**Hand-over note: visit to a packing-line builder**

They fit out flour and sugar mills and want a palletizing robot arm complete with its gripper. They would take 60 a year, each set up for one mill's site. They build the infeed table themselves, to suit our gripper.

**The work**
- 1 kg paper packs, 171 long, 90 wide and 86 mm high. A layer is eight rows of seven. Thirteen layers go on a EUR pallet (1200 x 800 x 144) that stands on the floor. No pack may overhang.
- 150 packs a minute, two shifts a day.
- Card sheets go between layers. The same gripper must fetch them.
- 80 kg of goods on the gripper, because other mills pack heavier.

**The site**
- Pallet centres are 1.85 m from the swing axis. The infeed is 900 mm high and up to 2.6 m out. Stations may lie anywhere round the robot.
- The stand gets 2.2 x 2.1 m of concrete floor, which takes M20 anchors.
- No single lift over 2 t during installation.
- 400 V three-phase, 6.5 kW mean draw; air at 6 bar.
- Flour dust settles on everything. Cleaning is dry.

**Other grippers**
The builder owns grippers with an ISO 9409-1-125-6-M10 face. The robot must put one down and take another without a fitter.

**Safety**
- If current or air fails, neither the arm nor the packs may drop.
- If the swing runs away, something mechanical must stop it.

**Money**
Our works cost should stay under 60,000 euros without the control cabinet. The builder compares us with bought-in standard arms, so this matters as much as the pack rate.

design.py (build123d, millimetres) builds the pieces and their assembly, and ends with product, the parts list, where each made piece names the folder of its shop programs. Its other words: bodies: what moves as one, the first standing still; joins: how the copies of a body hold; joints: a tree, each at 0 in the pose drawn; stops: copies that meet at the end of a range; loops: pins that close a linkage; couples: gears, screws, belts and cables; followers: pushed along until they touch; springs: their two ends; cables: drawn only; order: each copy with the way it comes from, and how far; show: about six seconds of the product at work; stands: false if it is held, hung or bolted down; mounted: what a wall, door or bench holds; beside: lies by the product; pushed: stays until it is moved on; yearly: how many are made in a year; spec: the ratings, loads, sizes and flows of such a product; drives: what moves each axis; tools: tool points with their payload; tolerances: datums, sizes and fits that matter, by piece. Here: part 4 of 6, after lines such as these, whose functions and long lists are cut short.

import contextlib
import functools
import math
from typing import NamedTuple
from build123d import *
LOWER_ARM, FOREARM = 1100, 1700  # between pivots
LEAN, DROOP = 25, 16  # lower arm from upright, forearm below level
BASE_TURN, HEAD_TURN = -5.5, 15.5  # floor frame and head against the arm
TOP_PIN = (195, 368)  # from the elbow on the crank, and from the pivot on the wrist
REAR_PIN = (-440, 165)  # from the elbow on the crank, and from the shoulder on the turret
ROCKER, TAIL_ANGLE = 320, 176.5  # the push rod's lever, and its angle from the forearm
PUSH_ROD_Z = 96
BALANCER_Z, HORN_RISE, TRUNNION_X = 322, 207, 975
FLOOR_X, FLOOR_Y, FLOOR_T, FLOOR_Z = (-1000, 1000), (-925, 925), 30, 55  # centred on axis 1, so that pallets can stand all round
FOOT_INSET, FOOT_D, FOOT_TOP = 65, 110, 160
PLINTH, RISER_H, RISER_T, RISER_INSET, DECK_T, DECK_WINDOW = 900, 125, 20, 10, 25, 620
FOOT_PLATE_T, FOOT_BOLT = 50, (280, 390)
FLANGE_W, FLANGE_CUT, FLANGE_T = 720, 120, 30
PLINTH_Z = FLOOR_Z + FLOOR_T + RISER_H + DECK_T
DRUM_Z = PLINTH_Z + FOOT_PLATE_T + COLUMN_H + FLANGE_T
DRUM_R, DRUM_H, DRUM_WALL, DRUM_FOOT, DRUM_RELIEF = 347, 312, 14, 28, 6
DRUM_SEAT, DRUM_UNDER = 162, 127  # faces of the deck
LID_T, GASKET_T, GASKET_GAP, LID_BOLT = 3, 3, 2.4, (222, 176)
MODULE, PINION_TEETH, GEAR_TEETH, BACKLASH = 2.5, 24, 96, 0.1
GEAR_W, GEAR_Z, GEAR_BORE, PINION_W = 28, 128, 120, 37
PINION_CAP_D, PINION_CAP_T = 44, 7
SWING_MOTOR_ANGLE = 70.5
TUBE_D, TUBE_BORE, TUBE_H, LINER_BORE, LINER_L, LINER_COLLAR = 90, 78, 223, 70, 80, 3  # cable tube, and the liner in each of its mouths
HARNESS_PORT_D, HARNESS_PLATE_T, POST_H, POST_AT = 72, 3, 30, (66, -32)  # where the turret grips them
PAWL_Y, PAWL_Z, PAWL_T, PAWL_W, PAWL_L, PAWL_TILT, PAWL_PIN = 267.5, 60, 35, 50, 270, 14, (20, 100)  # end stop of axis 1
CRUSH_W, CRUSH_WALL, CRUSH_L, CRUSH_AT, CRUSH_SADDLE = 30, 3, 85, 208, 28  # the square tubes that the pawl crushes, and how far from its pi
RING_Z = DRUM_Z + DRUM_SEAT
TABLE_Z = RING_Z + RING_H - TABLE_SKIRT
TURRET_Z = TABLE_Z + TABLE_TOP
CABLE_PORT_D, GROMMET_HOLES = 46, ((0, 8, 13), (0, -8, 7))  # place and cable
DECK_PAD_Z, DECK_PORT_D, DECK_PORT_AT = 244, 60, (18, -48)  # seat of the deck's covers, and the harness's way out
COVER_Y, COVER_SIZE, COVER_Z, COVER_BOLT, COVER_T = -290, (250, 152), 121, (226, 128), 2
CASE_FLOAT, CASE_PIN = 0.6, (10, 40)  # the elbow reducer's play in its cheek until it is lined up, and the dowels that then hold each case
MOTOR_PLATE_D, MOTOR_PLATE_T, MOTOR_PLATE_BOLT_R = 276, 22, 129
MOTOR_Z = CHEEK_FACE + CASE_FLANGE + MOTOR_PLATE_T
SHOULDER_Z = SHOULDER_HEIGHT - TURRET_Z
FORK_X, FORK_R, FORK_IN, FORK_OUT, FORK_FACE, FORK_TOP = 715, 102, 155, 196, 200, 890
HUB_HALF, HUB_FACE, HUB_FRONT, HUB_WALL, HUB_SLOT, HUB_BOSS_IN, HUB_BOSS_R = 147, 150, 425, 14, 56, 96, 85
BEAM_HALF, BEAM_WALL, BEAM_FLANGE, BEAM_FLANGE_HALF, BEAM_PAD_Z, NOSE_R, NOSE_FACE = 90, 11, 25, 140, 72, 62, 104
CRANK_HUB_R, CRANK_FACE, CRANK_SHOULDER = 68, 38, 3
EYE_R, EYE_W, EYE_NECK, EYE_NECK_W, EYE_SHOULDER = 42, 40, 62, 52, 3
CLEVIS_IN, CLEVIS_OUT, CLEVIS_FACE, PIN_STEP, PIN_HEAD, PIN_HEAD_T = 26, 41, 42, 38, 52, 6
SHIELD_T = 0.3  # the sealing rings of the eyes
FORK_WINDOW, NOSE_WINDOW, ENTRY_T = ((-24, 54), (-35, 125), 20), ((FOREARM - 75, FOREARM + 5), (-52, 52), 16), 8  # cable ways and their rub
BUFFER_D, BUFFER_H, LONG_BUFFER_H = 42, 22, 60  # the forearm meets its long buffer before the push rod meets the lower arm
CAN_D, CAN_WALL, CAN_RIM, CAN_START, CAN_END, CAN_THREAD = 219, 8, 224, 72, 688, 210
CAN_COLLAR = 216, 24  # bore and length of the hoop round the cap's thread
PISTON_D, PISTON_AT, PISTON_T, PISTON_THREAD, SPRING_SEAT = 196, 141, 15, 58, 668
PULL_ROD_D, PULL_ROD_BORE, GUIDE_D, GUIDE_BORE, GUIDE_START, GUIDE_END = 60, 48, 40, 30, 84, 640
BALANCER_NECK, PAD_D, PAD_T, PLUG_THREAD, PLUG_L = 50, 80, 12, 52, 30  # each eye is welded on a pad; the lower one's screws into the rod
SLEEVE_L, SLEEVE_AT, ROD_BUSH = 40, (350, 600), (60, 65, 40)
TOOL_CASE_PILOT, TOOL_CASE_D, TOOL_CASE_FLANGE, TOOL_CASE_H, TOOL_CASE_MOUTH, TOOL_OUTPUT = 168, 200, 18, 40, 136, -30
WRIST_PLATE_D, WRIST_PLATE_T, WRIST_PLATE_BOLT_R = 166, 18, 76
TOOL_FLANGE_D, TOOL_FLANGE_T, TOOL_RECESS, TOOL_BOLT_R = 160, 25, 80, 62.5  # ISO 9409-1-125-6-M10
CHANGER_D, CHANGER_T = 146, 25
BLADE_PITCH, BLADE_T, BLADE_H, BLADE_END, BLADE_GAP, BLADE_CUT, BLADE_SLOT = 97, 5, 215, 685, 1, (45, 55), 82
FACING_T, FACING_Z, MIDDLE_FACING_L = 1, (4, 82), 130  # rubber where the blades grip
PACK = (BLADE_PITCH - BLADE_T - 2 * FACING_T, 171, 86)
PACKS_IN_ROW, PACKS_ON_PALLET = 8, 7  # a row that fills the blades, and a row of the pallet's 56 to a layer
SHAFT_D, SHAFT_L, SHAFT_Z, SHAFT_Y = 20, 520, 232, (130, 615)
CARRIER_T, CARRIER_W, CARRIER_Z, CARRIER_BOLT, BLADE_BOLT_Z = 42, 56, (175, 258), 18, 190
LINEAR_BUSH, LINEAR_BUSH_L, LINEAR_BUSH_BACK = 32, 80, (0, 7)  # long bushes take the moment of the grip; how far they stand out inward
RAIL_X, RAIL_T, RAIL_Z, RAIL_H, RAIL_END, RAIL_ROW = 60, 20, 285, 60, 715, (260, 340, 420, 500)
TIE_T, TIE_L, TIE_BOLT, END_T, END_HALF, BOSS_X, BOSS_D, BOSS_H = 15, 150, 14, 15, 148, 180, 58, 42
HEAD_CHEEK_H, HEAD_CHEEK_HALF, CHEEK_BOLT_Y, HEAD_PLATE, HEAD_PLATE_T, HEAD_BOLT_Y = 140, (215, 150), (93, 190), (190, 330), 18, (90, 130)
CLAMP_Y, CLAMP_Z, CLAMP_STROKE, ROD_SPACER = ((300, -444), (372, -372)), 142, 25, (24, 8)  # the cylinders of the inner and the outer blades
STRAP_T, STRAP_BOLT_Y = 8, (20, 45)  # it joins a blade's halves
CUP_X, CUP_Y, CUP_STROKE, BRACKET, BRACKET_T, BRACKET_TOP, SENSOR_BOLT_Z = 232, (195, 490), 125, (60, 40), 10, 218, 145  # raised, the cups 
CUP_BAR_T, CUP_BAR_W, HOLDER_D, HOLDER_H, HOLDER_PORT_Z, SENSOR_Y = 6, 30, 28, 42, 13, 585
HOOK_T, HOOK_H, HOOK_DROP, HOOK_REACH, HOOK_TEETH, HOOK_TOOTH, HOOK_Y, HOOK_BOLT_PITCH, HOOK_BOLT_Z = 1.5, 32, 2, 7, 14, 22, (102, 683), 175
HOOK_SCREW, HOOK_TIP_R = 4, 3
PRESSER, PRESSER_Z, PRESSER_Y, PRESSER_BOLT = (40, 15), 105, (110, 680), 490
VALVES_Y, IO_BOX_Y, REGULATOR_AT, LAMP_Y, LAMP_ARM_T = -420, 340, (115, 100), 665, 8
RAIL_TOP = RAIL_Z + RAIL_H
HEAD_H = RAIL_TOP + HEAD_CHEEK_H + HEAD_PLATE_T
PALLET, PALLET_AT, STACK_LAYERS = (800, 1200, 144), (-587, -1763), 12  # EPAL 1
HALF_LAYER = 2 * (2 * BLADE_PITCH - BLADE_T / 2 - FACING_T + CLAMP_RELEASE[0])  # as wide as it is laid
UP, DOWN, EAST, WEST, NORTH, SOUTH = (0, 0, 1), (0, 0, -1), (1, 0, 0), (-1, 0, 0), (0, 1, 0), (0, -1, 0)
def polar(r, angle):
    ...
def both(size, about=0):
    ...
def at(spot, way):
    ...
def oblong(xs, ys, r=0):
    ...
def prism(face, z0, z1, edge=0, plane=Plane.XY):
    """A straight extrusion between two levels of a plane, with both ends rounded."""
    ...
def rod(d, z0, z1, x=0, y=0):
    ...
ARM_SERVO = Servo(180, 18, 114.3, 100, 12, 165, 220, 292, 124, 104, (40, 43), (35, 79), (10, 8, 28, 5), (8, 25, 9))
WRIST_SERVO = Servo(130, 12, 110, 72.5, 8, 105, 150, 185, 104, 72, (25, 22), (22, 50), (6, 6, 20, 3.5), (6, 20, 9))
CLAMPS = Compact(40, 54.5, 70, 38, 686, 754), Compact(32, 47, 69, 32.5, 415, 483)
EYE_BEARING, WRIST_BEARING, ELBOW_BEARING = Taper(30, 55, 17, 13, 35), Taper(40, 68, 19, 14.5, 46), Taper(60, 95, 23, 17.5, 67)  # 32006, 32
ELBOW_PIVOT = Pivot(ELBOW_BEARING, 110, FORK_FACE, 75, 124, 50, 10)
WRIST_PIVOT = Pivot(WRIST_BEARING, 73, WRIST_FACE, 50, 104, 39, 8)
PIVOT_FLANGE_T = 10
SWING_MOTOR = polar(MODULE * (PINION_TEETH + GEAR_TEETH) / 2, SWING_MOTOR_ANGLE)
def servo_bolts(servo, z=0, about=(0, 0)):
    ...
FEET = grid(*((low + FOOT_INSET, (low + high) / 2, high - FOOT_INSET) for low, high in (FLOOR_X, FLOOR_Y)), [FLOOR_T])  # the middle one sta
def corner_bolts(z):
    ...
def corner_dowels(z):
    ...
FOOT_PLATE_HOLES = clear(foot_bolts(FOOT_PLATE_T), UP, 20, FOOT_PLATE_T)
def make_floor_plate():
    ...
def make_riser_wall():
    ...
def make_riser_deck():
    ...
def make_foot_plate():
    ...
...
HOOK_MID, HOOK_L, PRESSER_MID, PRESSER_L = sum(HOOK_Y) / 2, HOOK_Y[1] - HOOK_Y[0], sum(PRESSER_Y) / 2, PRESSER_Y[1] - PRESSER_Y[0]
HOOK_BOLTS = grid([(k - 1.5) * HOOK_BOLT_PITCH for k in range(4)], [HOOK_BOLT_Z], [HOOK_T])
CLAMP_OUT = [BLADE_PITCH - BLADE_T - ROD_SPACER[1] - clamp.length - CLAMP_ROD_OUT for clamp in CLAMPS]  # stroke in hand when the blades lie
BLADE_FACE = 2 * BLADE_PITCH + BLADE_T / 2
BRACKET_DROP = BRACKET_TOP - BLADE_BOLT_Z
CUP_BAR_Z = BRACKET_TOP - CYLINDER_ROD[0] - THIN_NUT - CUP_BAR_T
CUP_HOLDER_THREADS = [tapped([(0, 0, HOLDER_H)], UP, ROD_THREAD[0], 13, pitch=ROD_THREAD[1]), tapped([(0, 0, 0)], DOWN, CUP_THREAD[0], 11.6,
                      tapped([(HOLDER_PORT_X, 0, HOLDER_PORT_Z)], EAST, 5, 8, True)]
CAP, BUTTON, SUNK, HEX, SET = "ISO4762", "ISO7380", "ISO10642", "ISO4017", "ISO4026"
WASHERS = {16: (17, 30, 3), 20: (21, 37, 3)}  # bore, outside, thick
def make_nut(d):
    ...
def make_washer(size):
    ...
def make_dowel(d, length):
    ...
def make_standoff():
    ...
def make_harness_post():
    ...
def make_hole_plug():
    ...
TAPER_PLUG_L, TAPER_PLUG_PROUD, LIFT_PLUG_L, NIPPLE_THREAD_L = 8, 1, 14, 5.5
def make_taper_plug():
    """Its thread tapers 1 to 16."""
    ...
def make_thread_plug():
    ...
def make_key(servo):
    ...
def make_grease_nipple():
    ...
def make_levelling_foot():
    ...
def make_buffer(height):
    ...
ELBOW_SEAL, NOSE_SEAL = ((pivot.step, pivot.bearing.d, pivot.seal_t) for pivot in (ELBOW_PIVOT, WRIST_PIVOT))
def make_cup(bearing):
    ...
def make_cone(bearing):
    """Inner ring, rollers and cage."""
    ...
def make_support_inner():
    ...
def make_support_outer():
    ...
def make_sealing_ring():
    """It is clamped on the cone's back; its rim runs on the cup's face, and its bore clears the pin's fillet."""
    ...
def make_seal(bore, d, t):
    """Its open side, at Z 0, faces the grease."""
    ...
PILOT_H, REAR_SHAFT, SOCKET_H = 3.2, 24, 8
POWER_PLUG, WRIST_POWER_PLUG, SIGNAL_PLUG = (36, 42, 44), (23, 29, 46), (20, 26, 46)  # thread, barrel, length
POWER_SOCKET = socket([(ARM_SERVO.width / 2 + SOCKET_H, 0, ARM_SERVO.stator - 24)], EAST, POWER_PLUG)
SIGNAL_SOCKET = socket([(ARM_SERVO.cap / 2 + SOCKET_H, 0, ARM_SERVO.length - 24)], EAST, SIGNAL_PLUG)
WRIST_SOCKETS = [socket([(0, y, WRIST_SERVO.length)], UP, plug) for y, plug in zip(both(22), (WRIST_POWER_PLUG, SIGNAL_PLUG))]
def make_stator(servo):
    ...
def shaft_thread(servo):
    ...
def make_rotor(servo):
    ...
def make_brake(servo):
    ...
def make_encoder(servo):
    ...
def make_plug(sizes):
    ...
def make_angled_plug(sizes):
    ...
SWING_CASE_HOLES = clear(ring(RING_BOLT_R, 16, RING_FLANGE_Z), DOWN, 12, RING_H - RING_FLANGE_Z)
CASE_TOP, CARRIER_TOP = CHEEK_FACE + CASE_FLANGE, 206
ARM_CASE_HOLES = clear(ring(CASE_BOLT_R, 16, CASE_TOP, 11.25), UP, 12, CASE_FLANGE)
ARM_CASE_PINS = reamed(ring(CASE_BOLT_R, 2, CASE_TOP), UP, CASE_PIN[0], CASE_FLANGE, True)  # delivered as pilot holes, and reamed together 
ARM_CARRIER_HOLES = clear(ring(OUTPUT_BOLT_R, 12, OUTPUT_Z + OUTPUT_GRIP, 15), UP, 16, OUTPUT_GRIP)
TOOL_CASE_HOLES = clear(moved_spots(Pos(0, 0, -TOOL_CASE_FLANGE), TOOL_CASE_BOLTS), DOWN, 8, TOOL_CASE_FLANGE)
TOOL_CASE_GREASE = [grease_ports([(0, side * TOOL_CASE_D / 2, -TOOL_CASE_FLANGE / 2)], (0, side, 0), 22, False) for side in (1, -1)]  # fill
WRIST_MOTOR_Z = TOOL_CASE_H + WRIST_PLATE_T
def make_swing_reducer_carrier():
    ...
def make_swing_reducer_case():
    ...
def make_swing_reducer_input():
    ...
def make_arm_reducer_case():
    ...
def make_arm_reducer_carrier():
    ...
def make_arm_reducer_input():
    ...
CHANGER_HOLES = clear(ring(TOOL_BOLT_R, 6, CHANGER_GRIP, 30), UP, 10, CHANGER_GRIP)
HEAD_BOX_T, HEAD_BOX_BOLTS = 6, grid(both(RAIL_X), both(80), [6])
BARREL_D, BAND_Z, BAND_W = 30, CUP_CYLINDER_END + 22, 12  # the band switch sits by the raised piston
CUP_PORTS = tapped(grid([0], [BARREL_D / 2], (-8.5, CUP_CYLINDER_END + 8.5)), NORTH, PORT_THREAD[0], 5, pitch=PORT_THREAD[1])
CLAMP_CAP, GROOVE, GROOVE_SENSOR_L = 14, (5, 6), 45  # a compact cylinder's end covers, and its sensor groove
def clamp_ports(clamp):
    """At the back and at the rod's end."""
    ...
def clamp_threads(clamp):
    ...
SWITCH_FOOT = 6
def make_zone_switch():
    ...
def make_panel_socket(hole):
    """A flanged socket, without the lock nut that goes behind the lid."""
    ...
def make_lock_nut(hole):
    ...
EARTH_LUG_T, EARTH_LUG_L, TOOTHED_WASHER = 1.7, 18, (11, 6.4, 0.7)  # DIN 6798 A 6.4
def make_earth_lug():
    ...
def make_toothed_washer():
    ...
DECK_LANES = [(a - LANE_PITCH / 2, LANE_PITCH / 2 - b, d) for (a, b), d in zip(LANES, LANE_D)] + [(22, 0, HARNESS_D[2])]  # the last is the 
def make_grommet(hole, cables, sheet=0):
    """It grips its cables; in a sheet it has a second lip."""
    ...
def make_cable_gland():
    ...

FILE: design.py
def make_stack():
    (w, l, _), top = PALLET, STACK_LAYERS * PACK[2]
    seams = [(k - PACKS_ON_PALLET / 2) * PACK[1] for k in range(1, PACKS_ON_PALLET)]
    with BuildPart() as stack:
        with Locations([(0, 0, k * PACK[2]) for k in range(STACK_LAYERS)]):
            add(prism(oblong(both(w / 2), both(l / 2), 20), 0, PACK[2], 6))
        add(prism(oblong((-w / 2, HALF_LAYER - w / 2), both(l / 2), 20), top, top + PACK[2], 6))
        add([rod(8, z, top + PACK[2], x, y) for x, z in ((-w / 2, 0), (w / 2, 0), (HALF_LAYER - w / 2, top)) for y in seams], mode=Mode.SUBTRACT)
    return stack.part


# ================================================================ frames of the links
SIDE = Plane((0, 0, 0), x_dir=SOUTH, z_dir=WEST).location
FLIP, HALF_TURN = Rot(180, 0, 0), Rot(0, 0, 180)
SIDES = (FLIP, Location())  # near and far
ELBOW = SHOULDER + polar(LOWER_ARM, 90 - LEAN)
NOSE = ELBOW + polar(FOREARM, -DROOP)


def link(point, angle=0, z=0):
    return SIDE * Pos(point.X, point.Y, z) * Rot(0, 0, angle)


def across(x, y=0, z=0):
    """A plate that stands along the head, its thickness toward +X."""
    return Plane((x, y, z), x_dir=NORTH, z_dir=EAST).location


def spot(frame, point=(0, 0, 0)):
    return tuple((frame * Pos(point)).position)


def heading(frame, way=UP):
    return tuple(Vector(spot(frame, way)) - frame.position)


BASE = Rot(0, 0, BASE_TURN)
DRUM, RING, TABLE, TURRET = BASE * Pos(0, 0, DRUM_Z), BASE * Pos(0, 0, RING_Z), Pos(0, 0, TABLE_Z), Pos(0, 0, TURRET_Z)
LID = DRUM * LID_PLANE.location * Pos(0, 0, GASKET_GAP)
EARTH = DRUM * Plane(EARTH_THREAD.spots[0], x_dir=NORTH, z_dir=WEST).location
LID_STUD = LID * Pos(*LID_EARTH) * Rot(0, 0, 90) * FLIP
DOOR = DRUM * DOOR_PLANE.location * Pos(0, 0, GASKET_GAP)
BOARD_SEAT = DOOR * Pos(0, 0, -STANDOFF_H) * FLIP
PAWL = DRUM * Pos(0, PAWL_Y + PAWL_T / 2, PAWL_Z) * Plane.XZ.location * Rot(0, 0, -PAWL_TILT)
BASE_ENTRY_X, HUB_ENTRY_X = -DRUM_R - 2, HUB_FRONT - 13
HARNESS_GRIP, DECK_GRIP = TURRET * Pos(0, 0, POST_H + HARNESS_PLATE_T), TURRET * Pos(*DECK_PORT_AT, DECK_PAD_Z + COVER_T)
ARM, FORK, FORE, CRANK, WRIST = link(SHOULDER, 90 - LEAN), link(ELBOW, 90 - LEAN), link(ELBOW, -DROOP), link(ELBOW), link(NOSE)
LEVER = link(SHOULDER, TAIL_ANGLE - DROOP)
PUSH_ROD = link(SHOULDER + polar(ROCKER, TAIL_ANGLE - DROOP), 90 - LEAN, PUSH_ROD_Z)
REAR_ROD, TOP_ROD = link(SHOULDER + Vector(REAR_PIN), 90 - LEAN), link(ELBOW + Vector(TOP_PIN), -DROOP)
BALANCER_ANGLE = math.degrees(math.atan2((LOWER_EYE - UPPER_EYE).Y, (LOWER_EYE - UPPER_EYE).X))
BALANCERS = {"near": link(UPPER_EYE, BALANCER_ANGLE, -BALANCER_Z), "far": link(UPPER_EYE, BALANCER_ANGLE, BALANCER_Z)}
ALONG = at((0, 0, 0), EAST)  # turns a round piece's axis along its link
DRIVES = {"shoulder": link(SHOULDER) * FLIP, "elbow": link(SHOULDER)}
TOOL = WRIST * TOOL_PLANE.location
FLANGE = Pos(spot(TOOL, (0, 0, TOOL_OUTPUT - TOOL_FLANGE_T))) * Rot(0, 0, HEAD_TURN)
HEAD = FLANGE * Pos(0, 0, -2 * CHANGER_T - HEAD_H)
HEAD_SIDES = {"near": HEAD, "far": HEAD * HALF_TURN}
TOWARD = {"near": 1, "far": -1}  # along each side, away from the valves
MOTORS = {"swing": TURRET * Pos(SWING_MOTOR) * Rot(0, 0, -90), "shoulder": DRIVES["shoulder"] * Pos(0, 0, MOTOR_Z) * Rot(0, 0, 90),
          "elbow": DRIVES["elbow"] * Pos(0, 0, MOTOR_Z) * Rot(0, 0, -90), "tool": TOOL * Pos(0, 0, WRIST_MOTOR_Z)}

# ================================================================ order of assembly: each piece gets its place, its body and its step
# Welds are MAG fillets, laid before any bearing, bush or paint. A levelling rod is welded in a jig that holds its two bores parallel and their distance within 0.2.
# The faces round each grease room, and the deck's covers, get liquid gasket; the swing gears' room is filled with 2 kg of reducer grease.
# Bought dowels, plugs, seals and wrapped bushes are pressed in by their own oversize, and drawn at nominal size
PLACES, BODIES, JOINS, SCREWS, STEPS = {}, {"base": []}, [], {}, [[]]
LOCKED = " with thread lock"
SCREW_NAME = {CAP: "Cap screw", BUTTON: "Button screw", SUNK: "Countersunk screw", HEX: "Hexagon bolt", SET: "Set screw"}


def place(piece, body, location):
    PLACES.setdefault(piece, []).append(location)
    copy = f"{piece}-{len(PLACES[piece])}"
    BODIES.setdefault(body, []).append(copy)
    return copy


def put(copies, way=None, travel=0):
    STEPS[-1].append({"put": copies, "from": way, "travel": travel} if travel else {"put": copies})
    return copies


def fit(piece, body, location, travel=0, way=UP, **joins):
    """Puts one copy, which comes from way in its own frame, and joins it to what is named."""
    copy, = put([place(piece, body, location)], heading(location, way), travel)
    JOINS.extend([copy, other, how] for how, others in joins.items() for other in ([others] if isinstance(others, str) else others))
    return copy


def fit_all(piece, body, locations, travel, way=UP, **joins):
    copies = put([place(piece, body, location) for location in locations], heading(locations[0], way), travel)
    JOINS.extend([copy, other, how] for how, other in joins.items() for copy in copies)
    return copies


def seats(frame, holes, lift=0):
    return [frame * at(s, holes.way) * Pos(0, 0, lift) for s in holes.spots]


def screws(standard, d, length, body, locations, lock=""):
    piece = f"{SCREW_NAME[standard]} M{d}x{length}{lock}"
    SCREWS[piece] = standard, d, length
    return fit_all(piece, body, [p * Pos(0, 0, -0.005 * d * (standard == SUNK)) for p in locations], length + 2)


@contextlib.contextmanager
def aside(name, way, travel):
    """A group that is built on the bench and then put in as one."""
    STEPS.append([])
    yield
    steps = STEPS.pop()
    STEPS[-1].append({"group": name, "steps": steps})
    put(["@" + name], way, travel)


def bearing(size, frame, cup_z, housing, outer, inner, spacer=None):
    for side in SIDES:
        seat = frame * side * Pos(0, 0, cup_z)
        if spacer and side is SIDES[1]:
            fit(spacer, inner, frame, 2 * cup_z + 40)
        cup, _ = put([place(f"Bearing {size} cup", outer, seat), place(f"Bearing {size} cone", inner, seat)], heading(seat), 45)
        JOINS.append([cup, housing, "press"])


def taper_plug(body, port):
    """It stops where its taper binds, just short of flush."""
    fit("Taper plug", body, port * Pos(0, 0, TAPER_PLUG_PROUD), TAPER_PLUG_L + 2)


def plugs(frame, patterns, body, casting, sunk=0.5):
    for holes in patterns:
        fit_all("Hole plug", body, seats(frame, holes, -sunk), sunk + 10, press=casting)


def earth_terminal(frame):
    """The washer's teeth lie between the bare metal and the lug."""
    fit("Toothed washer", "base", frame, 16)
    fit("Earth lug", "base", frame * Pos(0, 0, TOOTHED_WASHER[2]), 16)
    return frame * Pos(0, 0, TOOTHED_WASHER[2] + EARTH_LUG_T)


def seals(piece, frame, z, housing, body):
    for side in SIDES:
        fit(piece, body, frame * side * Pos(0, 0, z), 16, press=housing)


def pin(frame, body, clevis):
    """A link pin, with its head toward the frame's Z."""
    fit("Link pin", body, frame, 90, press=clevis)
    fit("Pin cap", body, frame * FLIP, 30)
    screws(SUNK, 12, 35, body, [frame * FLIP * Pos(0, 0, CLEVIS_FACE + 1 + PIN_HEAD_T)], LOCKED)


def pivot_shaft(name, pivot, frame, body):
    fit(name + " shaft", body, frame * FLIP, 2 * pivot.face + 10)
    screws(SUNK, 8, 25, body, seats(frame * FLIP, flange_holes(pivot)))
    fit(name + " cap", body, frame, pivot.face - pivot.cone_z + 10)
    screws(SUNK, 12, 35, body, [frame * Pos(0, 0, pivot.face + 1 + PIVOT_FLANGE_T)], LOCKED)


def trunnions(frame, seat, body):
    for side in (-1, 1):
        fit("Trunnion", body, frame * seat(side).location, 15)
        screws(CAP, 10, 110, body, seats(frame * seat(side).location, TRUNNION_HOLES[1]), LOCKED)


def felt_rings(piece, frame, z, housing, body):
    for side in SIDES:
        fit(piece, body, frame * side * Pos(0, 0, z - FELT_T), 55, press=housing)


def servo(axis, size, body, turn=Location()):
    frame = MOTORS[axis]
    put([*(place(f"{size} servo {part}", body, frame) for part in ("stator", "brake", "encoder")), place(f"{size} servo rotor", axis + " rotor", frame * turn)])


def key_on_input(axis, servo, key, gear):
    frame, (d, length, grip) = MOTORS[axis], servo.end_screw
    fit(key, axis + " rotor", frame, 10, EAST)
    fit(gear, axis + " rotor", frame * Pos(0, 0, -MOTOR_Z if servo is ARM_SERVO else -WRIST_MOTOR_Z), 40, DOWN)
    screws(CAP, d, length, axis + " rotor", seats(frame, shaft_thread(servo), grip), LOCKED)


def servo_plugs(axis):
    fit("Power plug", "turret", MOTORS[axis] * Plane(POWER_SOCKET.spots[0], x_dir=DOWN, z_dir=EAST).location, 10)
    fit("Signal plug", "turret", seats(MOTORS[axis], SIGNAL_SOCKET)[0], 10)


def build_stand():
    floor_top, corner = FLOOR_Z + FLOOR_T, PLINTH / 2 - RISER_INSET - RISER_T / 2
    floor = fit("Floor plate", "base", BASE * Pos(0, 0, FLOOR_Z))
    walls = [fit("Riser wall", "base", BASE * Rot(0, 0, 90 * k) * Pos(RISER_T / 2, corner, floor_top), 20, weld=floor) for k in range(4)]
    fit("Riser deck", "base", BASE * Pos(0, 0, floor_top + RISER_H), 20, weld=walls)
    fit_all("Levelling foot", "base", [BASE * Pos(x, y, 0) for x, y, _ in FEET], FOOT_TOP, DOWN)
    nuts, lift = [BASE * Pos(x, y, floor_top) for x, y, _ in FEET], FOOT_TOP - floor_top + 2
    fit_all("Nut M24", "base", nuts[:4] + nuts[5:], lift)
    fit("Nut M24", "base", nuts[4], lift + RISER_H)  # through the deck's window
    foot, top = BASE * Pos(0, 0, PLINTH_Z), BASE * Pos(0, 0, DRUM_Z - FLANGE_T)
    with aside("pedestal", UP, 50):
        column = fit("Column", "base", foot * Pos(0, 0, FOOT_PLATE_T), 20, weld=fit("Foot plate", "base", foot))
        flange = fit("Column flange", "base", top, 20, weld=column)
        fit_all("Dowel 16x40", "base", [DRUM * Pos(s) for s in corner_dowels(-20)], 22, press=flange)
    fit_all("Washer M20", "base", seats(foot, FOOT_PLATE_HOLES), 5)
    screws(HEX, 20, 80, "base", seats(foot, FOOT_PLATE_HOLES, WASHERS[20][2]))


def build_drum():
    drum = fit("Base drum", "base", DRUM)
    plugs(DRUM, [DRUM_VENTS], "base", drum, 8)
    entry = place("Base cable entry", "base", DRUM * Plane.YZ.offset(BASE_ENTRY_X).location)
    STEPS[-1].append({"put": [entry], "path": [heading(DRUM, (60, 0, 0)), (0, 0, -DRUM_SEAT)]})
    JOINS.append([entry, drum, "press"])
    for seat in CRUSH_SEATS:
        put([place("Crush tube", "base", DRUM * seat)], UP, DRUM_H - DRUM_DECK)
        screws(CAP, 6, 12, "base", [DRUM * seat * Pos(CRUSH_BOLT) * Pos(0, 0, CRUSH_WALL)], LOCKED)
    put([place("Stop pawl", "stop pawl", PAWL)], heading(PAWL, NORTH), PAWL_L + PAWL_W)
    fit("Dowel 20x100", "base", seats(DRUM, PAWL_PIN_HOLE, PAWL_PIN_END - DRUM_R)[0], DRUM_R - PAWL_PIN_END + 5, press=drum)

def build_base():
    mesh, case = Rot(0, 0, 90 + SWING_MOTOR_ANGLE + 180 + 180 / PINION_TEETH), Pos(0, 0, RING_Z)
    gear, cable_tube = case * Rot(0, 0, SWING_MOTOR_ANGLE), RING * Pos(0, 0, TUBE_FLANGE_Z)
    with aside("base unit", UP, 40):
        table = fit("Turret table", "turret", TABLE)
        plugs(TABLE, [TABLE_VENTS], "turret", table, 7)
        fit("Tube seal", "turret", TURRET * Pos(0, 0, -TUBE_SEAL[2]), 16, press=table)
        fill, vent = seats(TABLE, TABLE_GREASE)
        fit("Grease nipple", "turret", fill, 8)
        taper_plug("turret", vent)
        fit_all("Harness post", "turret", seats(TABLE, POST_THREADS), 12)
        fit("Harness grommet", "turret", HARNESS_GRIP, 16, press=fit("Harness plate", "turret", TURRET * Pos(0, 0, POST_H), 5))
        screws(CAP, 6, 16, "turret", seats(TABLE, POST_THREADS, POST_H + HARNESS_PLATE_T))
        fit_all("Dowel 16x40", "turret", [TURRET * Pos(s) for s in turret_dowels(-20)], 22, press=table)
        turret = fit("Turret", "turret", TURRET, 50)
        screws(CAP, 16, 45, "turret", seats(TABLE, TABLE_HOLES))
        plugs(TURRET, [BACK_VENTS], "turret", turret, 6)
        for port in CABLE_PORTS:
            fit("Grommet", "turret", TURRET * port, 16, press=turret)
        with aside("swing motor", UP, DECK_PAD_Z + 90):
            servo("swing", "Arm", "turret", mesh)
            fit("Motor seal 40", "turret", MOTORS["swing"] * Pos(0, 0, -PILOT_H), 90, DOWN, press="Arm servo stator-1")
            fit("Key 10x8x28", "swing rotor", MOTORS["swing"] * mesh, 10, EAST)
            pinion = MOTORS["swing"] * mesh * Pos(0, 0, PINION_Z)
            fit("Swing pinion", "swing rotor", pinion, 40, DOWN)
            fit("Pinion cap", "swing rotor", pinion * FLIP, 10)
            screws(SUNK, 8, 25, "swing rotor", [pinion * FLIP * Pos(0, 0, PINION_CAP_T)], LOCKED)
        screws(CAP, 12, 40, "turret", [MOTORS["swing"] * Pos(s) for s in servo_bolts(ARM_SERVO, ARM_SERVO.flange)], LOCKED)
        servo_plugs("swing")
        deck = TURRET * Pos(0, 0, DECK_PAD_Z)
        STEPS[-1].append({"put": [place("Motor cover", "turret", deck)], "path": [(0, 0, 80), (0, -120, 0), (0, 0, SHOULDER_Z)]})
        STEPS[-1].append({"put": [place("Deck cover", "turret", deck)], "path": [(0, 0, 3), (0, -100, 0), (0, 0, SHOULDER_Z + HORN_RISE)]})
        for threads in (MOTOR_COVER_THREADS, DECK_COVER_THREADS):
            screws(BUTTON, 6, 12, "turret", seats(TURRET, threads, COVER_T))
        fit("Deck grommet", "turret", DECK_GRIP, 16, press="Deck cover-1")
        with aside("swing reducer", DOWN, 50):
            put([place("Swing reducer case", "turret", case), place("Swing reducer carrier", "base", RING), place("Swing reducer input", "centre gear", gear)])
            fit("Centre gear", "centre gear", gear * Pos(0, 0, GEAR_Z), 15)
            screws(CAP, 8, 40, "centre gear", seats(gear * Pos(0, 0, GEAR_Z), GEAR_HOLES), LOCKED)
        screws(CAP, 12, 55, "turret", seats(case, SWING_CASE_HOLES))
        with aside("cable tube", DOWN, TUBE_H + 10):
            fit("Cable tube", "base", cable_tube)
            for mouth in (Pos(0, 0, TUBE_H), Pos(0, 0, CABLE_TUBE[0][1]) * FLIP):
                fit("Tube liner", "base", cable_tube * mouth, LINER_L + 5, press="Cable tube-1")
        screws(CAP, 6, 20, "base", seats(cable_tube, TUBE_HOLES))
        with aside("drum", DOWN, 170):
            build_drum()
        screws(CAP, 16, 60, "base", seats(DRUM, DRUM_CARRIER_HOLES))
    for k in range(0, 8, 2):
        corner = [DRUM * Pos(s) for s in corner_bolts(0)[k:k + 2]]
        fit_all("Washer M20", "base", [p * Pos(0, 0, DRUM_FOOT) for p in corner], 5)
        screws(HEX, 20, 90, "base", [p * Pos(0, 0, DRUM_FOOT + WASHERS[20][2]) for p in corner])
        fit_all("Washer M20", "base", [p * FLIP * Pos(0, 0, FLANGE_T) for p in corner], 35)
        fit_all("Nut M20", "base", [p * FLIP * Pos(0, 0, FLANGE_T + WASHERS[20][2]) for p in corner], 32)
    fill, drain = seats(DRUM, DRUM_GREASE)
    fit("Grease nipple", "base", fill, 8)
    taper_plug("base", drain)
    screws(BUTTON, 6, 12, "base", [earth_terminal(EARTH)])
    fit("Zone switch", "base", DRUM * Pos(SWITCH_AT), 60, SOUTH)
    screws(CAP, 6, 16, "base", seats(DRUM, SWITCH_THREADS, SWITCH_FOOT))
    fit("Cable gland", "base", seats(DRUM, SWITCH_LEAD)[0], 10)
    fit("Lid gasket", "base", DRUM * LID_PLANE.location, 10)
    with aside("lid", heading(LID), 50):
        fit("Connector lid", "base", LID)
        for piece, (centre, _) in INLETS.items():
            fit(piece, "base", LID * Pos(*centre, LID_T), 30)
            fit(piece + " nut", "base", LID * Pos(centre) * FLIP, 25)
        screws(BUTTON, 6, 16, "base", [LID * Pos(*LID_EARTH, LID_T)])
        fit("Nut M6", "base", earth_terminal(LID_STUD), 14)
    screws(BUTTON, 6, 16, "base", [LID * Pos(x, y, LID_T) for x, y, _ in LID_BOLTS])
    fit("Door gasket", "base", DRUM * DOOR_PLANE.location, 10)
    with aside("battery door", heading(DOOR), 50):
        fit("Battery door", "base", DOOR)
        fit_all("Standoff", "base", [DOOR * Pos(s) * FLIP for s in BOARD_BOLTS], 5)
        screws(CAP, 3, 6, "base", [DOOR * Pos(x, y, LID_T) for x, y, _ in BOARD_BOLTS])
        fit("Battery board", "base", BOARD_SEAT, 5)
        screws(CAP, 3, 6, "base", [DOOR * Pos(x, y, -STANDOFF_H - BOARD_T) * FLIP for x, y, _ in BOARD_BOLTS])
    screws(BUTTON, 6, 16, "base", [DOOR * Pos(x, y, LID_T) for x, y, _ in DOOR_BOLTS])
    for seat in seats(TABLE, LIFT_THREADS):
        fit("Thread plug", "turret", seat, LIFT_PLUG_L + 2)
    fit("Front cover", "turret", TURRET * COVER_PLANE.location, 10)
    screws(BUTTON, 6, 12, "turret", seats(TURRET, COVER_THREADS, COVER_T))
    fit_all("Buffer", "turret", seats(TURRET, LEDGE_BUFFER_THREAD), 12)
    trunnions(TURRET, horn_seat, "turret")


def build_shoulder():
    support = LEVER * Pos(SPIGOT_END[0])
    with aside("lower arm", heading(ARM, EAST), 420):
        arm = fit("Lower arm", "lower arm", ARM)
        plugs(ARM, BOX_VENTS[::2], "lower arm", arm, 2)
        plugs(ARM, BOX_VENTS[1::2], "lower arm", arm)
        for threads in (FORK_BUFFER_THREAD, BACK_BUFFER_THREAD):
            fit("Long buffer", "lower arm", seats(ARM, threads)[0], 12)
        trunnions(ARM, ear_seat, "lower arm")
        fit("Fork cable entry", "lower arm", ARM * Plane.YZ.offset(FORK_TOP - ENTRY_T - 2).location, 15, press=arm)
        with aside("rocker", heading(LEVER), 100):
            rocker = fit("Rocker", "rocker", LEVER)
            inner, _ = put([place("Bearing 6026 inner ring", "rocker", support), place("Bearing 6026 outer ring", "lower arm", support)], heading(LEVER, DOWN), 40)
            JOINS.append([inner, rocker, "press"])
    for (axis, frame), body, output in zip(DRIVES.items(), ("lower arm", "rocker"), (ARM * FLIP, LEVER)):
        case, _ = put([place("Arm reducer case", "turret", frame), place("Arm reducer carrier", body, output)], heading(frame), 110)
        screws(CAP, 16, 100, body, seats(output, ARM_CARRIER_HOLES))
        screws(CAP, 12, 45, "turret", seats(frame, ARM_CASE_HOLES))
        fit_all("Dowel 10x40", "turret", seats(frame, ARM_CASE_PINS, -CASE_PIN[1]), CASE_PIN[1] + 2, press=case)
        seat = frame * Pos(0, 0, CASE_TOP)
        with aside(axis + " motor", heading(frame), 90):
            servo(axis, "Arm", "turret")
            with aside(axis + " motor plate", heading(frame, DOWN), 90):
                fit("Motor seal 40", "turret", seat * Pos(0, 0, MOTOR_PLATE_T - 5 - ARM_SEAL[2]), 16, press=fit("Motor plate", "turret", seat))
            screws(CAP, 12, 40, "turret", [MOTORS[axis] * Pos(s) for s in servo_bolts(ARM_SERVO, ARM_SERVO.flange)], LOCKED)
            key_on_input(axis, ARM_SERVO, "Key 10x8x28", "Arm reducer input")
        screws(CAP, 8, 40, "turret", seats(seat, MOTOR_PLATE_HOLES[0]))
        drain, fill = sorted(seats(seat, MOTOR_PLATE_HOLES[2]), key=lambda p: p.position.Z)
        fit("Grease nipple", "turret", fill, 8)
        taper_plug("turret", drain)
        servo_plugs(axis)
    return rocker


def greased_eye(frame, body, eye, pin_body):
    bearing(32006, frame, EYE_SHOULDER, eye, body, pin_body, "Eye spacer")
    for side in SIDES:
        fit("Sealing ring", pin_body, frame * side * Pos(0, 0, CONE_Z - SHIELD_T), 8)
    fit("Grease nipple", body, frame * at((0, EYE_R, 0), NORTH), 8)


def rod_eye(piece, frame, body, welded_to):
    return fit(piece, body, frame * Pos(0, 0, -EYE_W / 2), 10, WEST, weld=welded_to)


def levelling_rod(piece, frame, length, first, second):
    body = piece.lower()
    bar, ends = fit(piece, body, frame * ALONG), (frame, frame * Pos(length, 0, 0) * HALF_TURN * FLIP)
    eyes = [rod_eye("Rod eye", end, body, bar) for end in ends]
    for end, eye, pin_body in zip(ends, eyes, (first, second)):
        greased_eye(end, body, eye, pin_body)


def build_forearm(rocker):
    with aside("forearm hub", heading(FORK, EAST), 260):
        hub = fit("Forearm hub", "forearm", FORE)
        with aside("push rod", heading(FORE * Rot(0, 0, 30), WEST), 150):
            bar = fit("Push rod", "push rod", PUSH_ROD * Pos(0, 0, -EYE_W / 2))
            for x, body in ((0, "rocker"), (LOWER_ARM, "forearm")):
                greased_eye(PUSH_ROD * Pos(x, 0, 0), "push rod", bar, body)
        pin(PUSH_ROD * Pos(LOWER_ARM, 0, 0), "forearm", hub)
        with aside("crank", heading(FORE, NORTH), 330):
            crank = fit("Crank", "crank", CRANK)
            bearing(32012, CRANK, CRANK_SHOULDER, crank, "crank", "lower arm", "Crank spacer")
            seals("Elbow seal", CRANK, CRANK_FACE - ELBOW_PIVOT.seal_t, crank, "crank")
        felt_rings("Elbow felt ring", FORE, ELBOW_PIVOT.cup_z - FELT_BACK[0], hub, "forearm")
        for side in SIDES:
            fit("Elbow spacer", "lower arm", FORK * side, 130)
        bearing(32012, FORE, ELBOW_PIVOT.cup_z, hub, "forearm", "lower arm")
        seals("Elbow seal", FORE, HUB_FACE - ELBOW_PIVOT.seal_t, hub, "forearm")
        fit("Hub cable entry", "forearm", FORE * Plane.YZ.offset(HUB_ENTRY_X).location, 20, press=hub)
        fit_all("Dowel 12x30", "forearm", [FORE * at(s, EAST) * Pos(0, 0, -15) for s in beam_dowels(HUB_FRONT)], 17, press=hub)
    pivot_shaft("Elbow", ELBOW_PIVOT, FORK, "lower arm")
    with aside("forearm beam", heading(FORE, EAST), 30):
        beam = fit("Forearm beam", "forearm", FORE)
        plugs(FORE, BEAM_VENTS, "forearm", beam)
        fit("Nose cable entry", "forearm", FORE * Plane.XZ.offset(2 - NOSE_R).location, 15, DOWN, press=beam)
        felt_rings("Wrist felt ring", FORE * Pos(FOREARM, 0, 0), WRIST_PIVOT.cup_z - FELT_BACK[1], beam, "forearm")
        bearing(32008, FORE * Pos(FOREARM, 0, 0), WRIST_PIVOT.cup_z, beam, "forearm", "wrist", "Wrist spacer")
        seals("Wrist seal", FORE * Pos(FOREARM, 0, 0), NOSE_FACE - WRIST_PIVOT.seal_t, beam, "forearm")
        fit("Hatch cover", "forearm", FORE * HATCH_PLANE.location, 10)
        screws(BUTTON, 6, 12, "forearm", seats(FORE, HATCH_THREADS, COVER_T))
    bolts = [FORE * at(s, EAST) for s in beam_bolts(HUB_FRONT + BEAM_FLANGE)]
    for seat, (_, _, z) in zip(bolts, beam_bolts(0)):
        STEPS[-1].append({"put": [place("Washer M16", "forearm", seat)], "path": [heading(seat, (0, 0, 5)), heading(FORE, (0, 0, z))]})
    screws(CAP, 16, 55, "forearm", [p * Pos(0, 0, WASHERS[16][2]) for p in bolts], LOCKED)
    pin(PUSH_ROD, "rocker", rocker)
    with aside("rear rod", heading(REAR_ROD, NORTH), 150):
        levelling_rod("Rear rod", REAR_ROD, LOWER_ARM, "turret", "crank")
    pin(REAR_ROD, "turret", "Turret-1")
    pin(REAR_ROD * Pos(LOWER_ARM, 0, 0) * FLIP, "crank", crank)


def build_wrist():
    seat, motor = TOOL * Pos(0, 0, TOOL_CASE_H), MOTORS["tool"]
    with aside("wrist", heading(WRIST, EAST), 200):
        wrist = fit("Wrist", "wrist", WRIST)
        with aside("tool drive", DOWN, 300):
            servo("tool", "Wrist", "wrist")
            with aside("wrist motor plate", DOWN, 60):
                fit("Motor seal 25", "wrist", seat * Pos(0, 0, WRIST_PLATE_T - 5 - WRIST_SEAL[2]), 16, press=fit("Wrist motor plate", "wrist", seat))
            screws(CAP, 8, 25, "wrist", [motor * Pos(s) for s in servo_bolts(WRIST_SERVO, WRIST_SERVO.flange)])
            key_on_input("tool", WRIST_SERVO, "Key 6x6x20", "Tool reducer input")
            put([place("Tool reducer case", "wrist", TOOL), place("Tool reducer carrier", "head", FLANGE * Pos(0, 0, TOOL_FLANGE_T - TOOL_OUTPUT))], DOWN, 60)
            screws(CAP, 6, 30, "wrist", seats(seat, WRIST_PLATE_HOLES[0]))
            for piece, holes in zip(("Wrist power plug", "Signal plug"), WRIST_SOCKETS):
                fit_all(piece, "wrist", seats(motor, holes), 10)
        screws(CAP, 8, 35, "wrist", seats(TOOL, TOOL_CASE_HOLES))
        for port in TOOL_CASE_GREASE:
            taper_plug("wrist", seats(TOOL, port)[0])
        fit("Hose plug", "wrist", seats(WRIST, WRIST_SOCKET)[0], 16)
        fit_all("Air fitting", "wrist", seats(WRIST, WRIST_AIR), 16)  # spare ports for other heads
    pivot_shaft("Wrist", WRIST_PIVOT, WRIST, "wrist")
    with aside("top rod", heading(TOP_ROD, NORTH), 120):
        levelling_rod("Top rod", TOP_ROD, FOREARM, "crank", "wrist")
    pin(TOP_ROD * FLIP, "crank", "Crank-1")
    pin(TOP_ROD * Pos(FOREARM, 0, 0) * FLIP, "wrist", wrist)
    flange = fit("Tool flange", "head", FLANGE, 10, DOWN)
    screws(CAP, 10, 30, "head", seats(FLANGE, TOOL_FLANGE_HOLES[1]))
    fit("Dowel 10x20", "head", FLANGE * Pos(TOOL_BOLT_R, 0, -10), 12, DOWN, press=flange)
    fit("Head changer master", "head", FLANGE * FLIP, 15)
    screws(CAP, 10, 30, "head", seats(FLANGE * FLIP, CHANGER_HOLES))


def build_balancer(side, frame):
    can, bar, axis = side + " can", side + " pull rod", frame * ALONG
    out, lower = frame * (FLIP if side == "near" else Location()), frame * Pos(BALANCER_L, 0, 0) * HALF_TURN
    with aside(side + " balancer", heading(out), 60):
        head = fit("Can head", can, axis)
        eye = rod_eye("Balancer eye", frame, can, head)
        guide = fit("Guide tube", can, axis, 20, weld=head)
        shell = fit("Balancer can", can, axis, GUIDE_END, weld=head)
        fit("Can collar", can, axis, CAN_COLLAR[1] + 5, glue=shell)
        greased_eye(frame, can, eye, "lower arm")
        for z in SLEEVE_AT:
            fit("Guide sleeve", can, axis * Pos(0, 0, z), CAN_END - z + 5, glue=guide)
        with aside(side + " spring pack", heading(axis), CAN_END):
            plug = fit("Rod plug", bar, axis * Pos(0, 0, PULL_ROD_END))
            greased_eye(lower, bar, rod_eye("Balancer eye", lower, bar, plug), "turret")
            fit("Pull rod", bar, axis, PLUG_L + 5, DOWN)
            with aside(side + " can cap", heading(axis, DOWN), CAN_END):
                fit("Rod bush", can, axis * Pos(0, 0, BUSH_AT), 60, DOWN, press=fit("Can cap", can, axis))
            for piece, (start, _) in SPRING_ENDS.items():
                fit(piece, can, axis * Pos(0, 0, start), SPRING_SEAT - SPRING_START + 5, DOWN)
            fit("Piston", bar, axis, 30, DOWN)
    for x, body in ((0, "lower arm"), (BALANCER_L, "turret")):
        fit("Trunnion cap", body, out * Pos(x, 0, CONE_Z), 10)
        screws(SUNK, 12, 35, body, [out * Pos(x, 0, CONE_Z + TRUNNION_CAP_T)], LOCKED)


def cup_cylinder(body, moves, frame, first, last):
    """first: it has its bar's switch; last: the end of an air line, which runs toward +Y (1) or -Y (-1), has elbows."""
    barrel, _ = put([place("Cylinder 25x125", body, frame), place("Cylinder 25x125 rod", moves, frame)], heading(frame, DOWN), 60)
    if first:
        fit("Band switch", body, frame * Pos(0, 0, BAND_Z), 50, DOWN, clamp=barrel)
    for port in CUP_PORTS.spots:
        fit("Push-in elbow" if last else "Push-in tee", body, frame * Plane(port, x_dir=EAST, z_dir=NORTH).location * Rot(0, 0, 180 * (last > 0)), 6)


def clamp_seat(frame, k, y):
    """The back of a cylinder that pulls the inner (0) or the outer (1) blade."""
    return frame * across(k * BLADE_PITCH + BLADE_T / 2, y, CLAMP_Z)


def port_seat(seat, port, y):
    """A fitting's arm points toward the head's middle."""
    return seat * Plane(port, x_dir=WEST if y > 0 else EAST, z_dir=NORTH).location


def sensor_seat(seat, clamp):
    return seat * Pos((clamp.width - GROOVE[1]) / 2, clamp.bolt / 4, CLAMP_CAP)


def clamp_cylinders(frame, k, body, moves):
    clamp = CLAMPS[k]
    name = f"Cylinder {clamp.bore}x{CLAMP_STROKE}"
    for y in CLAMP_Y[k]:
        seat = clamp_seat(frame, k, y)
        barrel, _ = put([place(name, body, seat), place(name + " rod", moves, seat * Pos(0, 0, CLAMP_OUT[k]))], heading(seat), 20)
        screws(BUTTON, 6, 16, body, seats(seat, clamp_threads(clamp), BLADE_T))
        for port in clamp_ports(clamp).spots:
            fit("Check valve", body, port_seat(seat, port, y), 6)
        if y > 0:
            fit("Blade position sensor", body, sensor_seat(seat, clamp), 10, EAST, clamp=barrel)


def halves(frame, x):
    """The two halves of the blade whose middle lies at x, each with the sign of its outer face."""
    return [(frame * across(x - BLADE_T / 2), 1), (frame * HALF_TURN * across(-x - BLADE_T / 2), -1)]


def through_blade(frame, x, ys, z, inward=False):
    return [frame * at((x + (-BLADE_T if inward else BLADE_T) / 2, y, z), WEST if inward else EAST) for y in ys]


CARRIER_BOLT_Y = [y for mid in mirrored(SHAFT_Y) for y in both(CARRIER_BOLT, mid)]


def facings(frame, x, body, blades, sides):
    for side in sides:
        face = x + side * (BLADE_T + FACING_T) / 2 - FACING_T / 2
        for blade, y in zip(blades, (HOOK_MID, -HOOK_MID)):
            fit("Blade facing", body, frame * across(face, y), 5, (0, 0, side), glue=blade)
        fit("Middle facing", body, frame * across(face), 5, (0, 0, side), glue=blades)


def moving_blade(frame, k, body):
    """The inner blade (0) grips with both faces, the outer one (1) with one."""
    x, inner, blades = (k + 1) * BLADE_PITCH, k == 0, []
    fit("Tie strap", body, frame * across(x - BLADE_T / 2 - STRAP_T))
    for half, sign in halves(frame, x):
        blades.append(fit("Blade" if inner else "Outer blade", body, half, 10, (0, 0, sign)))
        screws(BUTTON, 6, 12, body, through_blade(frame, x, [sign * y for y in STRAP_BOLT_Y], BLADE_BOLT_Z))
    facings(frame, x, body, blades, (-1, 1) if inner else (-1,))
    for y in mirrored(SHAFT_Y):
        seat = frame * across(x - BLADE_T / 2 - CARRIER_T, y)
        fit("Linear bush", body, seat * Pos(0, SHAFT_Z, -LINEAR_BUSH_BACK[k]), LINEAR_BUSH_L + 5, DOWN, glue=fit("Blade carrier", body, seat, 10, DOWN))  # in retaining compound
    screws(BUTTON, 6, 16, body, through_blade(frame, x, CARRIER_BOLT_Y, BLADE_BOLT_Z))
    fit_all("Presser bar", body, [frame * across(x - BLADE_T / 2 - PRESSER[0], y, PRESSER_Z) for y in both(PRESSER_MID)], 10, DOWN)
    screws(BUTTON, 6, 16, body, through_blade(frame, x, mirrored(both(PRESSER_BOLT / 2, PRESSER_MID)), PRESSER_Z))


def cup_seat(frame, y):
    return frame * Pos(CUP_X, y, BRACKET_TOP) * FLIP * Rot(0, 0, -90)


@contextlib.contextmanager
def hung_blade(frame, k, body):
    """A blade goes on to the shafts, and is screwed to its two rods."""
    rods = [frame * across((k + 1) * BLADE_PITCH - BLADE_T / 2, y, CLAMP_Z) for y in CLAMP_Y[k]]
    fit_all("Rod spacer", body, [p * Pos(0, 0, -ROD_SPACER[1]) for p in rods], 10)
    with aside(body, heading(frame, EAST), SHAFT_L / 2 - k * BLADE_PITCH - 40):
        moving_blade(frame, k, body)
        yield
    screws(BUTTON, 8, 25, body, [p * Pos(0, 0, BLADE_T) for p in rods], LOCKED)


def cup_bar(frame, body, moves, end, toward):
    ys = [end * y for y in CUP_Y]
    fit_all("Cup bracket", body, [frame * Pos(BLADE_FACE, y, BRACKET_TOP) for y in ys], 10, EAST)
    screws(BUTTON, 6, 12, body, through_blade(frame, 2 * BLADE_PITCH, [y for mid in ys for y in both(CARRIER_BOLT, mid)], BLADE_BOLT_Z, True))
    for y in ys:
        cup_cylinder(body, moves, cup_seat(frame, y), y == ys[0], toward * (y == toward * CUP_Y[1]))
    fit_all("Nose nut", body, [frame * Pos(CUP_X, y, BRACKET_TOP - BRACKET_T) * FLIP for y in ys], 45)
    under = [frame * Pos(CUP_X, y, CUP_BAR_Z - HOLDER_H) for y in ys]
    fit_all("Thin nut M10", moves, [p * Pos(0, 0, HOLDER_H + CUP_BAR_T) for p in under], 25, DOWN)
    fit("Cup bar", moves, frame * Pos(CUP_X, 0, CUP_BAR_Z) * Rot(0, 0, 90 - 90 * end), 20, DOWN)
    fit_all("Cup holder", moves, under, 15, DOWN)
    for p, y in zip(under, ys):
        put([place("Suction cup fitting", moves, p), place("Suction cup", moves, p)], DOWN, 12)
        fit("Vacuum elbow" if y == ys[end != toward] else "Vacuum tee", moves, p * Plane(CUP_HOLDER_THREADS[2].spots[0], x_dir=(0, toward, 0), z_dir=EAST).location, 6)

def build_head():
    top = HEAD * Pos(0, 0, HEAD_H - HEAD_PLATE_T)
    with aside("head", DOWN, 30):
        head_plate = fit("Head plate", "head", top)
        for frame in HEAD_SIDES.values():
            cheek, rail = frame * across(RAIL_IN, 0, RAIL_TOP), frame * across(RAIL_IN, 0, RAIL_Z)
            fit("Head cheek", "head", cheek, 10, SOUTH)
            screws(CAP, 8, 30, "head", seats(cheek, HEAD_CHEEK_HOLES[1], HEAD_PLATE_T))
            fit("Head rail", "head", rail, 10, SOUTH)
            screws(CAP, 8, 80, "head", seats(rail, RAIL_HOLES[0]))
        fit("Dowel 10x20", "head", top * Pos(TOOL_BOLT_R, 0, HEAD_PLATE_T - 10), 12, press=head_plate)
        fit("Head changer tool side", "head", HEAD * Pos(0, 0, HEAD_H), 15)
        screws(CAP, 10, 30, "head", seats(HEAD * Pos(0, 0, HEAD_H), CHANGER_HOLES))
        for frame in HEAD_SIDES.values():
            end = frame * Plane((0, -RAIL_END, RAIL_Z), x_dir=EAST, z_dir=SOUTH).location
            fit("End plate", "head", end, 10)
            screws(CAP, 8, 30, "head", seats(end, END_HOLES[0]))
            bosses = [frame * Pos(x, -RAIL_END - END_T / 2, RAIL_Z) for x in both(BOSS_X)]
            fit_all("Parking boss", "head", bosses, 10, DOWN)
            screws(CAP, 8, 30, "head", [p * Pos(0, 0, BOSS_FLOOR) * FLIP for p in bosses])
        stations = [(HEAD * Pos(0, y, TIE_Z), HEAD * across(HANGER_X - CARRIER_T / 2, y)) for y in mirrored(SHAFT_Y)]
        for k, (tie, hanger) in enumerate(stations):
            with aside(f"hanger {k + 1}", DOWN, 10):
                fit("Shaft hanger", "head", hanger)
                fit("Cross tie", "head", tie, 10)
                screws(CAP, 8, 30, "head", seats(tie, TIE_HOLES[1]))
            screws(CAP, 8, 30, "head", seats(tie, TIE_HOLES[0]))
        blades = [fit("Blade", "head", half, 10, (0, 0, sign)) for half, sign in halves(HEAD, 0)]
        screws(BUTTON, 6, 16, "head", through_blade(HEAD, 0, CARRIER_BOLT_Y, BLADE_BOLT_Z))
        facings(HEAD, 0, "head", blades, (-1, 1))
        fit_all("Guide shaft", "head", [HEAD * at((0, y, SHAFT_Z), EAST) for y in mirrored(SHAFT_Y)], SHAFT_L)
        for _, hanger in stations:
            screws(SET, 8, 20, "head", seats(hanger, HANGER_HOLES[3], (SHAFT_D - CARRIER_W) / 2 + 20))
        for side, frame in HEAD_SIDES.items():
            clamp_cylinders(frame, 0, "head", side + " inner blade")
        for side, frame in HEAD_SIDES.items():
            inner, outer = f"{side} inner blade", f"{side} outer blade"
            with hung_blade(frame, 0, inner):
                clamp_cylinders(frame, 1, inner, outer)
            with hung_blade(frame, 1, outer):
                for end, name in ((-1, "first"), (1, "second")):
                    strip = frame * across(BLADE_FACE, end * HOOK_MID)
                    fit("Hook strip", outer, strip, 25)
                    screws(BUTTON, HOOK_SCREW, 6, outer, [strip * Pos(s) for s in HOOK_BOLTS], LOCKED)
                    cup_bar(frame, outer, f"{side} {name} cup bar", end, TOWARD[side])
                if side == "near":
                    seat = frame * Pos(BLADE_FACE, -SENSOR_Y, SENSOR_BOLT_Z - BRACKET_DROP) * FLIP
                    fit("Sensor bracket", outer, seat, 10, EAST)
                    screws(BUTTON, 6, 12, outer, through_blade(frame, 2 * BLADE_PITCH, both(CARRIER_BOLT, -SENSOR_Y), SENSOR_BOLT_Z, True))
                    fit("Height sensor", outer, seat * Pos(CUP_X - BLADE_FACE, 0, -BRACKET_T) * FLIP, 50)
        for piece, y in (("Valve island", VALVES_Y), ("Input and output box", IO_BOX_Y)):
            fit(piece, "head", HEAD * Pos(0, y, RAIL_TOP), 10)
            screws(CAP, 6, 16, "head", [HEAD * Pos(0, y, RAIL_TOP) * Pos(s) for s in HEAD_BOX_BOLTS])
        cheek = HEAD * across(RAIL_IN, 0, RAIL_TOP)
        fit("Filter regulator", "head", cheek * Pos(*REGULATOR_AT, RAIL_T), 10)
        screws(CAP, 6, 16, "head", seats(cheek, HEAD_CHEEK_HOLES[2], HEAD_BOX_T))
        arm = HEAD * Pos(0, LAMP_Y, RAIL_Z - LAMP_ARM_T)
        fit("Lamp arm", "head", arm, 30, NORTH)
        screws(CAP, 6, 16, "head", [arm * Pos(RAIL_X, y, 0) * FLIP for y in both(LAMP_BOLT)])
        fit("Signal lamp", "head", seats(arm, LAMP_THREAD)[0], 14)


def load_packs():
    for side, frame in HEAD_SIDES.items():
        for k, body in ((0.5, "head"), (1.5, side + " inner blade")):
            fit("Pack row", body, frame * Pos(k * BLADE_PITCH, 0, -HOOK_DROP), 2 * BLADE_END, SOUTH)
    pallet = Pos(*PALLET_AT) * BASE
    fit("Pallet", "base", pallet, 10)
    fit("Stack", "base", pallet * Pos(0, 0, PALLET[2]), 10, rests="Pallet-1")


build_stand()
build_base()
build_forearm(build_shoulder())
build_wrist()
for balancer in BALANCERS.items():
    build_balancer(*balancer)
build_head()
load_packs()


def copies(piece, shape):
    return [location * shape for location in PLACES[piece]]


if __name__ == "__main__":
    assembly = Compound(children=[
        *copies("Floor plate", make_floor_plate()),  # Floor plate
        *copies("Riser wall", make_riser_wall()),  # Riser wall
        *copies("Riser deck", make_riser_deck()),  # Riser deck
        *copies("Levelling foot", make_levelling_foot()),  # Levelling foot
        *copies("Nut M24", make_nut(24)),  # Nut M24
        *copies("Foot plate", make_foot_plate()),  # Foot plate
        *copies("Column", make_column()),  # Column
        *copies("Column flange", make_column_flange()),  # Column flange
        *copies("Dowel 16x40", make_dowel(16, 40)),  # Dowel 16x40
        *copies("Washer M20", make_washer(20)),  # Washer M20
        *copies("Turret table", make_turret_table()),  # Turret table
        *copies("Hole plug", make_hole_plug()),  # Hole plug
        *copies("Tube seal", make_seal(*TUBE_SEAL)),  # Tube seal
        *copies("Harness post", make_harness_post()),  # Harness post
        *copies("Harness plate", make_harness_plate()),  # Harness plate
        *copies("Harness grommet", make_grommet(HARNESS_PORT_D, HARNESS, HARNESS_PLATE_T)),  # Harness grommet
        *copies("Arm servo stator", make_stator(ARM_SERVO)),  # Arm servo stator
        *copies("Arm servo brake", make_brake(ARM_SERVO)),  # Arm servo brake
        *copies("Arm servo encoder", make_encoder(ARM_SERVO)),  # Arm servo encoder
        *copies("Arm servo rotor", make_rotor(ARM_SERVO)),  # Arm servo rotor
        *copies("Key 10x8x28", make_key(ARM_SERVO)),  # Key 10x8x28
        *copies("Swing pinion", make_swing_pinion()),  # Swing pinion
        *copies("Pinion cap", make_pinion_cap()),  # Pinion cap
        *copies("Power plug", make_angled_plug(POWER_PLUG)),  # Power plug
        *copies("Signal plug", make_plug(SIGNAL_PLUG)),  # Signal plug
        *copies("Turret", make_turret()),  # Turret
        *copies("Grommet", make_grommet(CABLE_PORT_D, GROMMET_HOLES)),  # Grommet
        *copies("Motor cover", make_motor_cover()),  # Motor cover
        *copies("Deck cover", make_deck_cover()),  # Deck cover
        *copies("Deck grommet", make_grommet(DECK_PORT_D, DECK_LANES, COVER_T)),  # Deck grommet
        *copies("Swing reducer case", make_swing_reducer_case()),  # Swing reducer case
        *copies("Swing reducer carrier", make_swing_reducer_carrier()),  # Swing reducer carrier
        *copies("Swing reducer input", make_swing_reducer_input()),  # Swing reducer input
        *copies("Centre gear", make_centre_gear()),  # Centre gear
        *copies("Cable tube", make_cable_tube()),  # Cable tube
        *copies("Tube liner", make_tube_liner()),  # Tube liner
        *copies("Base drum", make_base_drum()),  # Base drum
        *copies("Base cable entry", make_base_cable_entry()),  # Base cable entry
        *copies("Stop pawl", make_stop_pawl()),  # Stop pawl
        *copies("Dowel 20x100", make_dowel(*PAWL_PIN)),  # Dowel 20x100
        *copies("Crush tube", make_crush_tube()),  # Crush tube
        *copies("Nut M20", make_nut(20)),  # Nut M20
        *copies("Grease nipple", make_grease_nipple()),  # Grease nipple
        *copies("Taper plug", make_taper_plug()),  # Taper plug
        *copies("Thread plug", make_thread_plug()),  # Thread plug
        *copies("Earth lug", make_earth_lug()),  # Earth lug
        *copies("Toothed washer", make_toothed_washer()),  # Toothed washer
        *copies("Zone switch", make_zone_switch()),  # Zone switch
        *copies("Cable gland", make_cable_gland()),  # Cable gland
        *copies("Lid gasket", make_lid_gasket()),  # Lid gasket
        *copies("Connector lid", make_connector_lid()),  # Connector lid
        *copies("Power socket", make_panel_socket(INLETS["Power socket"][1])),  # Power socket
        *copies("Power socket nut", make_lock_nut(INLETS["Power socket"][1])),  # Power socket nut
        *copies("Signal socket", make_panel_socket(INLETS["Signal socket"][1])),  # Signal socket
        *copies("Signal socket nut", make_lock_nut(INLETS["Signal socket"][1])),  # Signal socket nut
        *copies("User socket", make_panel_socket(INLETS["User socket"][1])),  # User socket
        *copies("User socket nut", make_lock_nut(INLETS["User socket"][1])),  # User socket nut
        *copies("Air inlet", make_panel_socket(INLETS["Air inlet"][1])),  # Air inlet
        *copies("Air inlet nut", make_lock_nut(INLETS["Air inlet"][1])),  # Air inlet nut
        *copies("Nut M6", make_nut(6)),  # Nut M6
        *copies("Door gasket", make_door_gasket()),  # Door gasket
        *copies("Battery door", make_battery_door()),  # Battery door
        *copies("Standoff", make_standoff()),  # Standoff
        *copies("Battery board", make_battery_board()),  # Battery board
        *copies("Front cover", make_front_cover()),  # Front cover
        *copies("Buffer", make_buffer(BUFFER_H)),  # Buffer
        *copies("Trunnion", make_trunnion()),  # Trunnion
        *copies("Lower arm", make_lower_arm()),  # Lower arm
        *copies("Long buffer", make_buffer(LONG_BUFFER_H)),  # Long buffer
        *copies("Fork cable entry", make_fork_cable_entry()),  # Fork cable entry
        *copies("Rocker", make_rocker()),  # Rocker
        *copies("Bearing 6026 inner ring", make_support_inner()),  # Bearing 6026 inner ring
        *copies("Bearing 6026 outer ring", make_support_outer()),  # Bearing 6026 outer ring
        *copies("Arm reducer case", make_arm_reducer_case()),  # Arm reducer case
        *copies("Arm reducer carrier", make_arm_reducer_carrier()),  # Arm reducer carrier
        *copies("Dowel 10x40", make_dowel(*CASE_PIN)),  # Dowel 10x40
        *copies("Motor plate", make_motor_plate()),  # Motor plate
        *copies("Motor seal 40", make_seal(*ARM_SEAL)),  # Motor seal 40
        *copies("Arm reducer input", make_arm_reducer_input()),  # Arm reducer input
        *copies("Forearm hub", make_forearm_hub()),  # Forearm hub
        *copies("Push rod", make_push_rod()),  # Push rod
        *copies("Bearing 32006 cup", make_cup(EYE_BEARING)),  # Bearing 32006 cup
        *copies("Bearing 32006 cone", make_cone(EYE_BEARING)),  # Bearing 32006 cone
        *copies("Eye spacer", make_eye_spacer()),  # Eye spacer
        *copies("Sealing ring", make_sealing_ring()),  # Sealing ring
        *copies("Link pin", make_link_pin()),  # Link pin
        *copies("Pin cap", make_pin_cap()),  # Pin cap
        *copies("Crank", make_crank()),  # Crank
        *copies("Bearing 32012 cup", make_cup(ELBOW_BEARING)),  # Bearing 32012 cup
        *copies("Bearing 32012 cone", make_cone(ELBOW_BEARING)),  # Bearing 32012 cone
        *copies("Crank spacer", make_crank_spacer()),  # Crank spacer
        *copies("Elbow seal", make_seal(*ELBOW_SEAL)),  # Elbow seal
        *copies("Elbow felt ring", make_elbow_felt_ring()),  # Elbow felt ring
        *copies("Elbow spacer", make_elbow_spacer()),  # Elbow spacer
        *copies("Hub cable entry", make_hub_cable_entry()),  # Hub cable entry
        *copies("Dowel 12x30", make_dowel(12, 30)),  # Dowel 12x30
        *copies("Elbow shaft", make_elbow_shaft()),  # Elbow shaft
        *copies("Elbow cap", make_elbow_cap()),  # Elbow cap
        *copies("Forearm beam", make_forearm_beam()),  # Forearm beam
        *copies("Nose cable entry", make_nose_cable_entry()),  # Nose cable entry
        *copies("Wrist felt ring", make_wrist_felt_ring()),  # Wrist felt ring
        *copies("Bearing 32008 cup", make_cup(WRIST_BEARING)),  # Bearing 32008 cup
        *copies("Bearing 32008 cone", make_cone(WRIST_BEARING)),  # Bearing 32008 cone
        *copies("Wrist spacer", make_wrist_spacer()),  # Wrist spacer
        *copies("Wrist seal", make_seal(*NOSE_SEAL)),  # Wrist seal
        *copies("Hatch cover", make_hatch_cover()),  # Hatch cover
        *copies("Washer M16", make_washer(16)),  # Washer M16
        *copies("Rear rod", make_rear_rod()),  # Rear rod
        *copies("Rod eye", make_rod_eye()),  # Rod eye
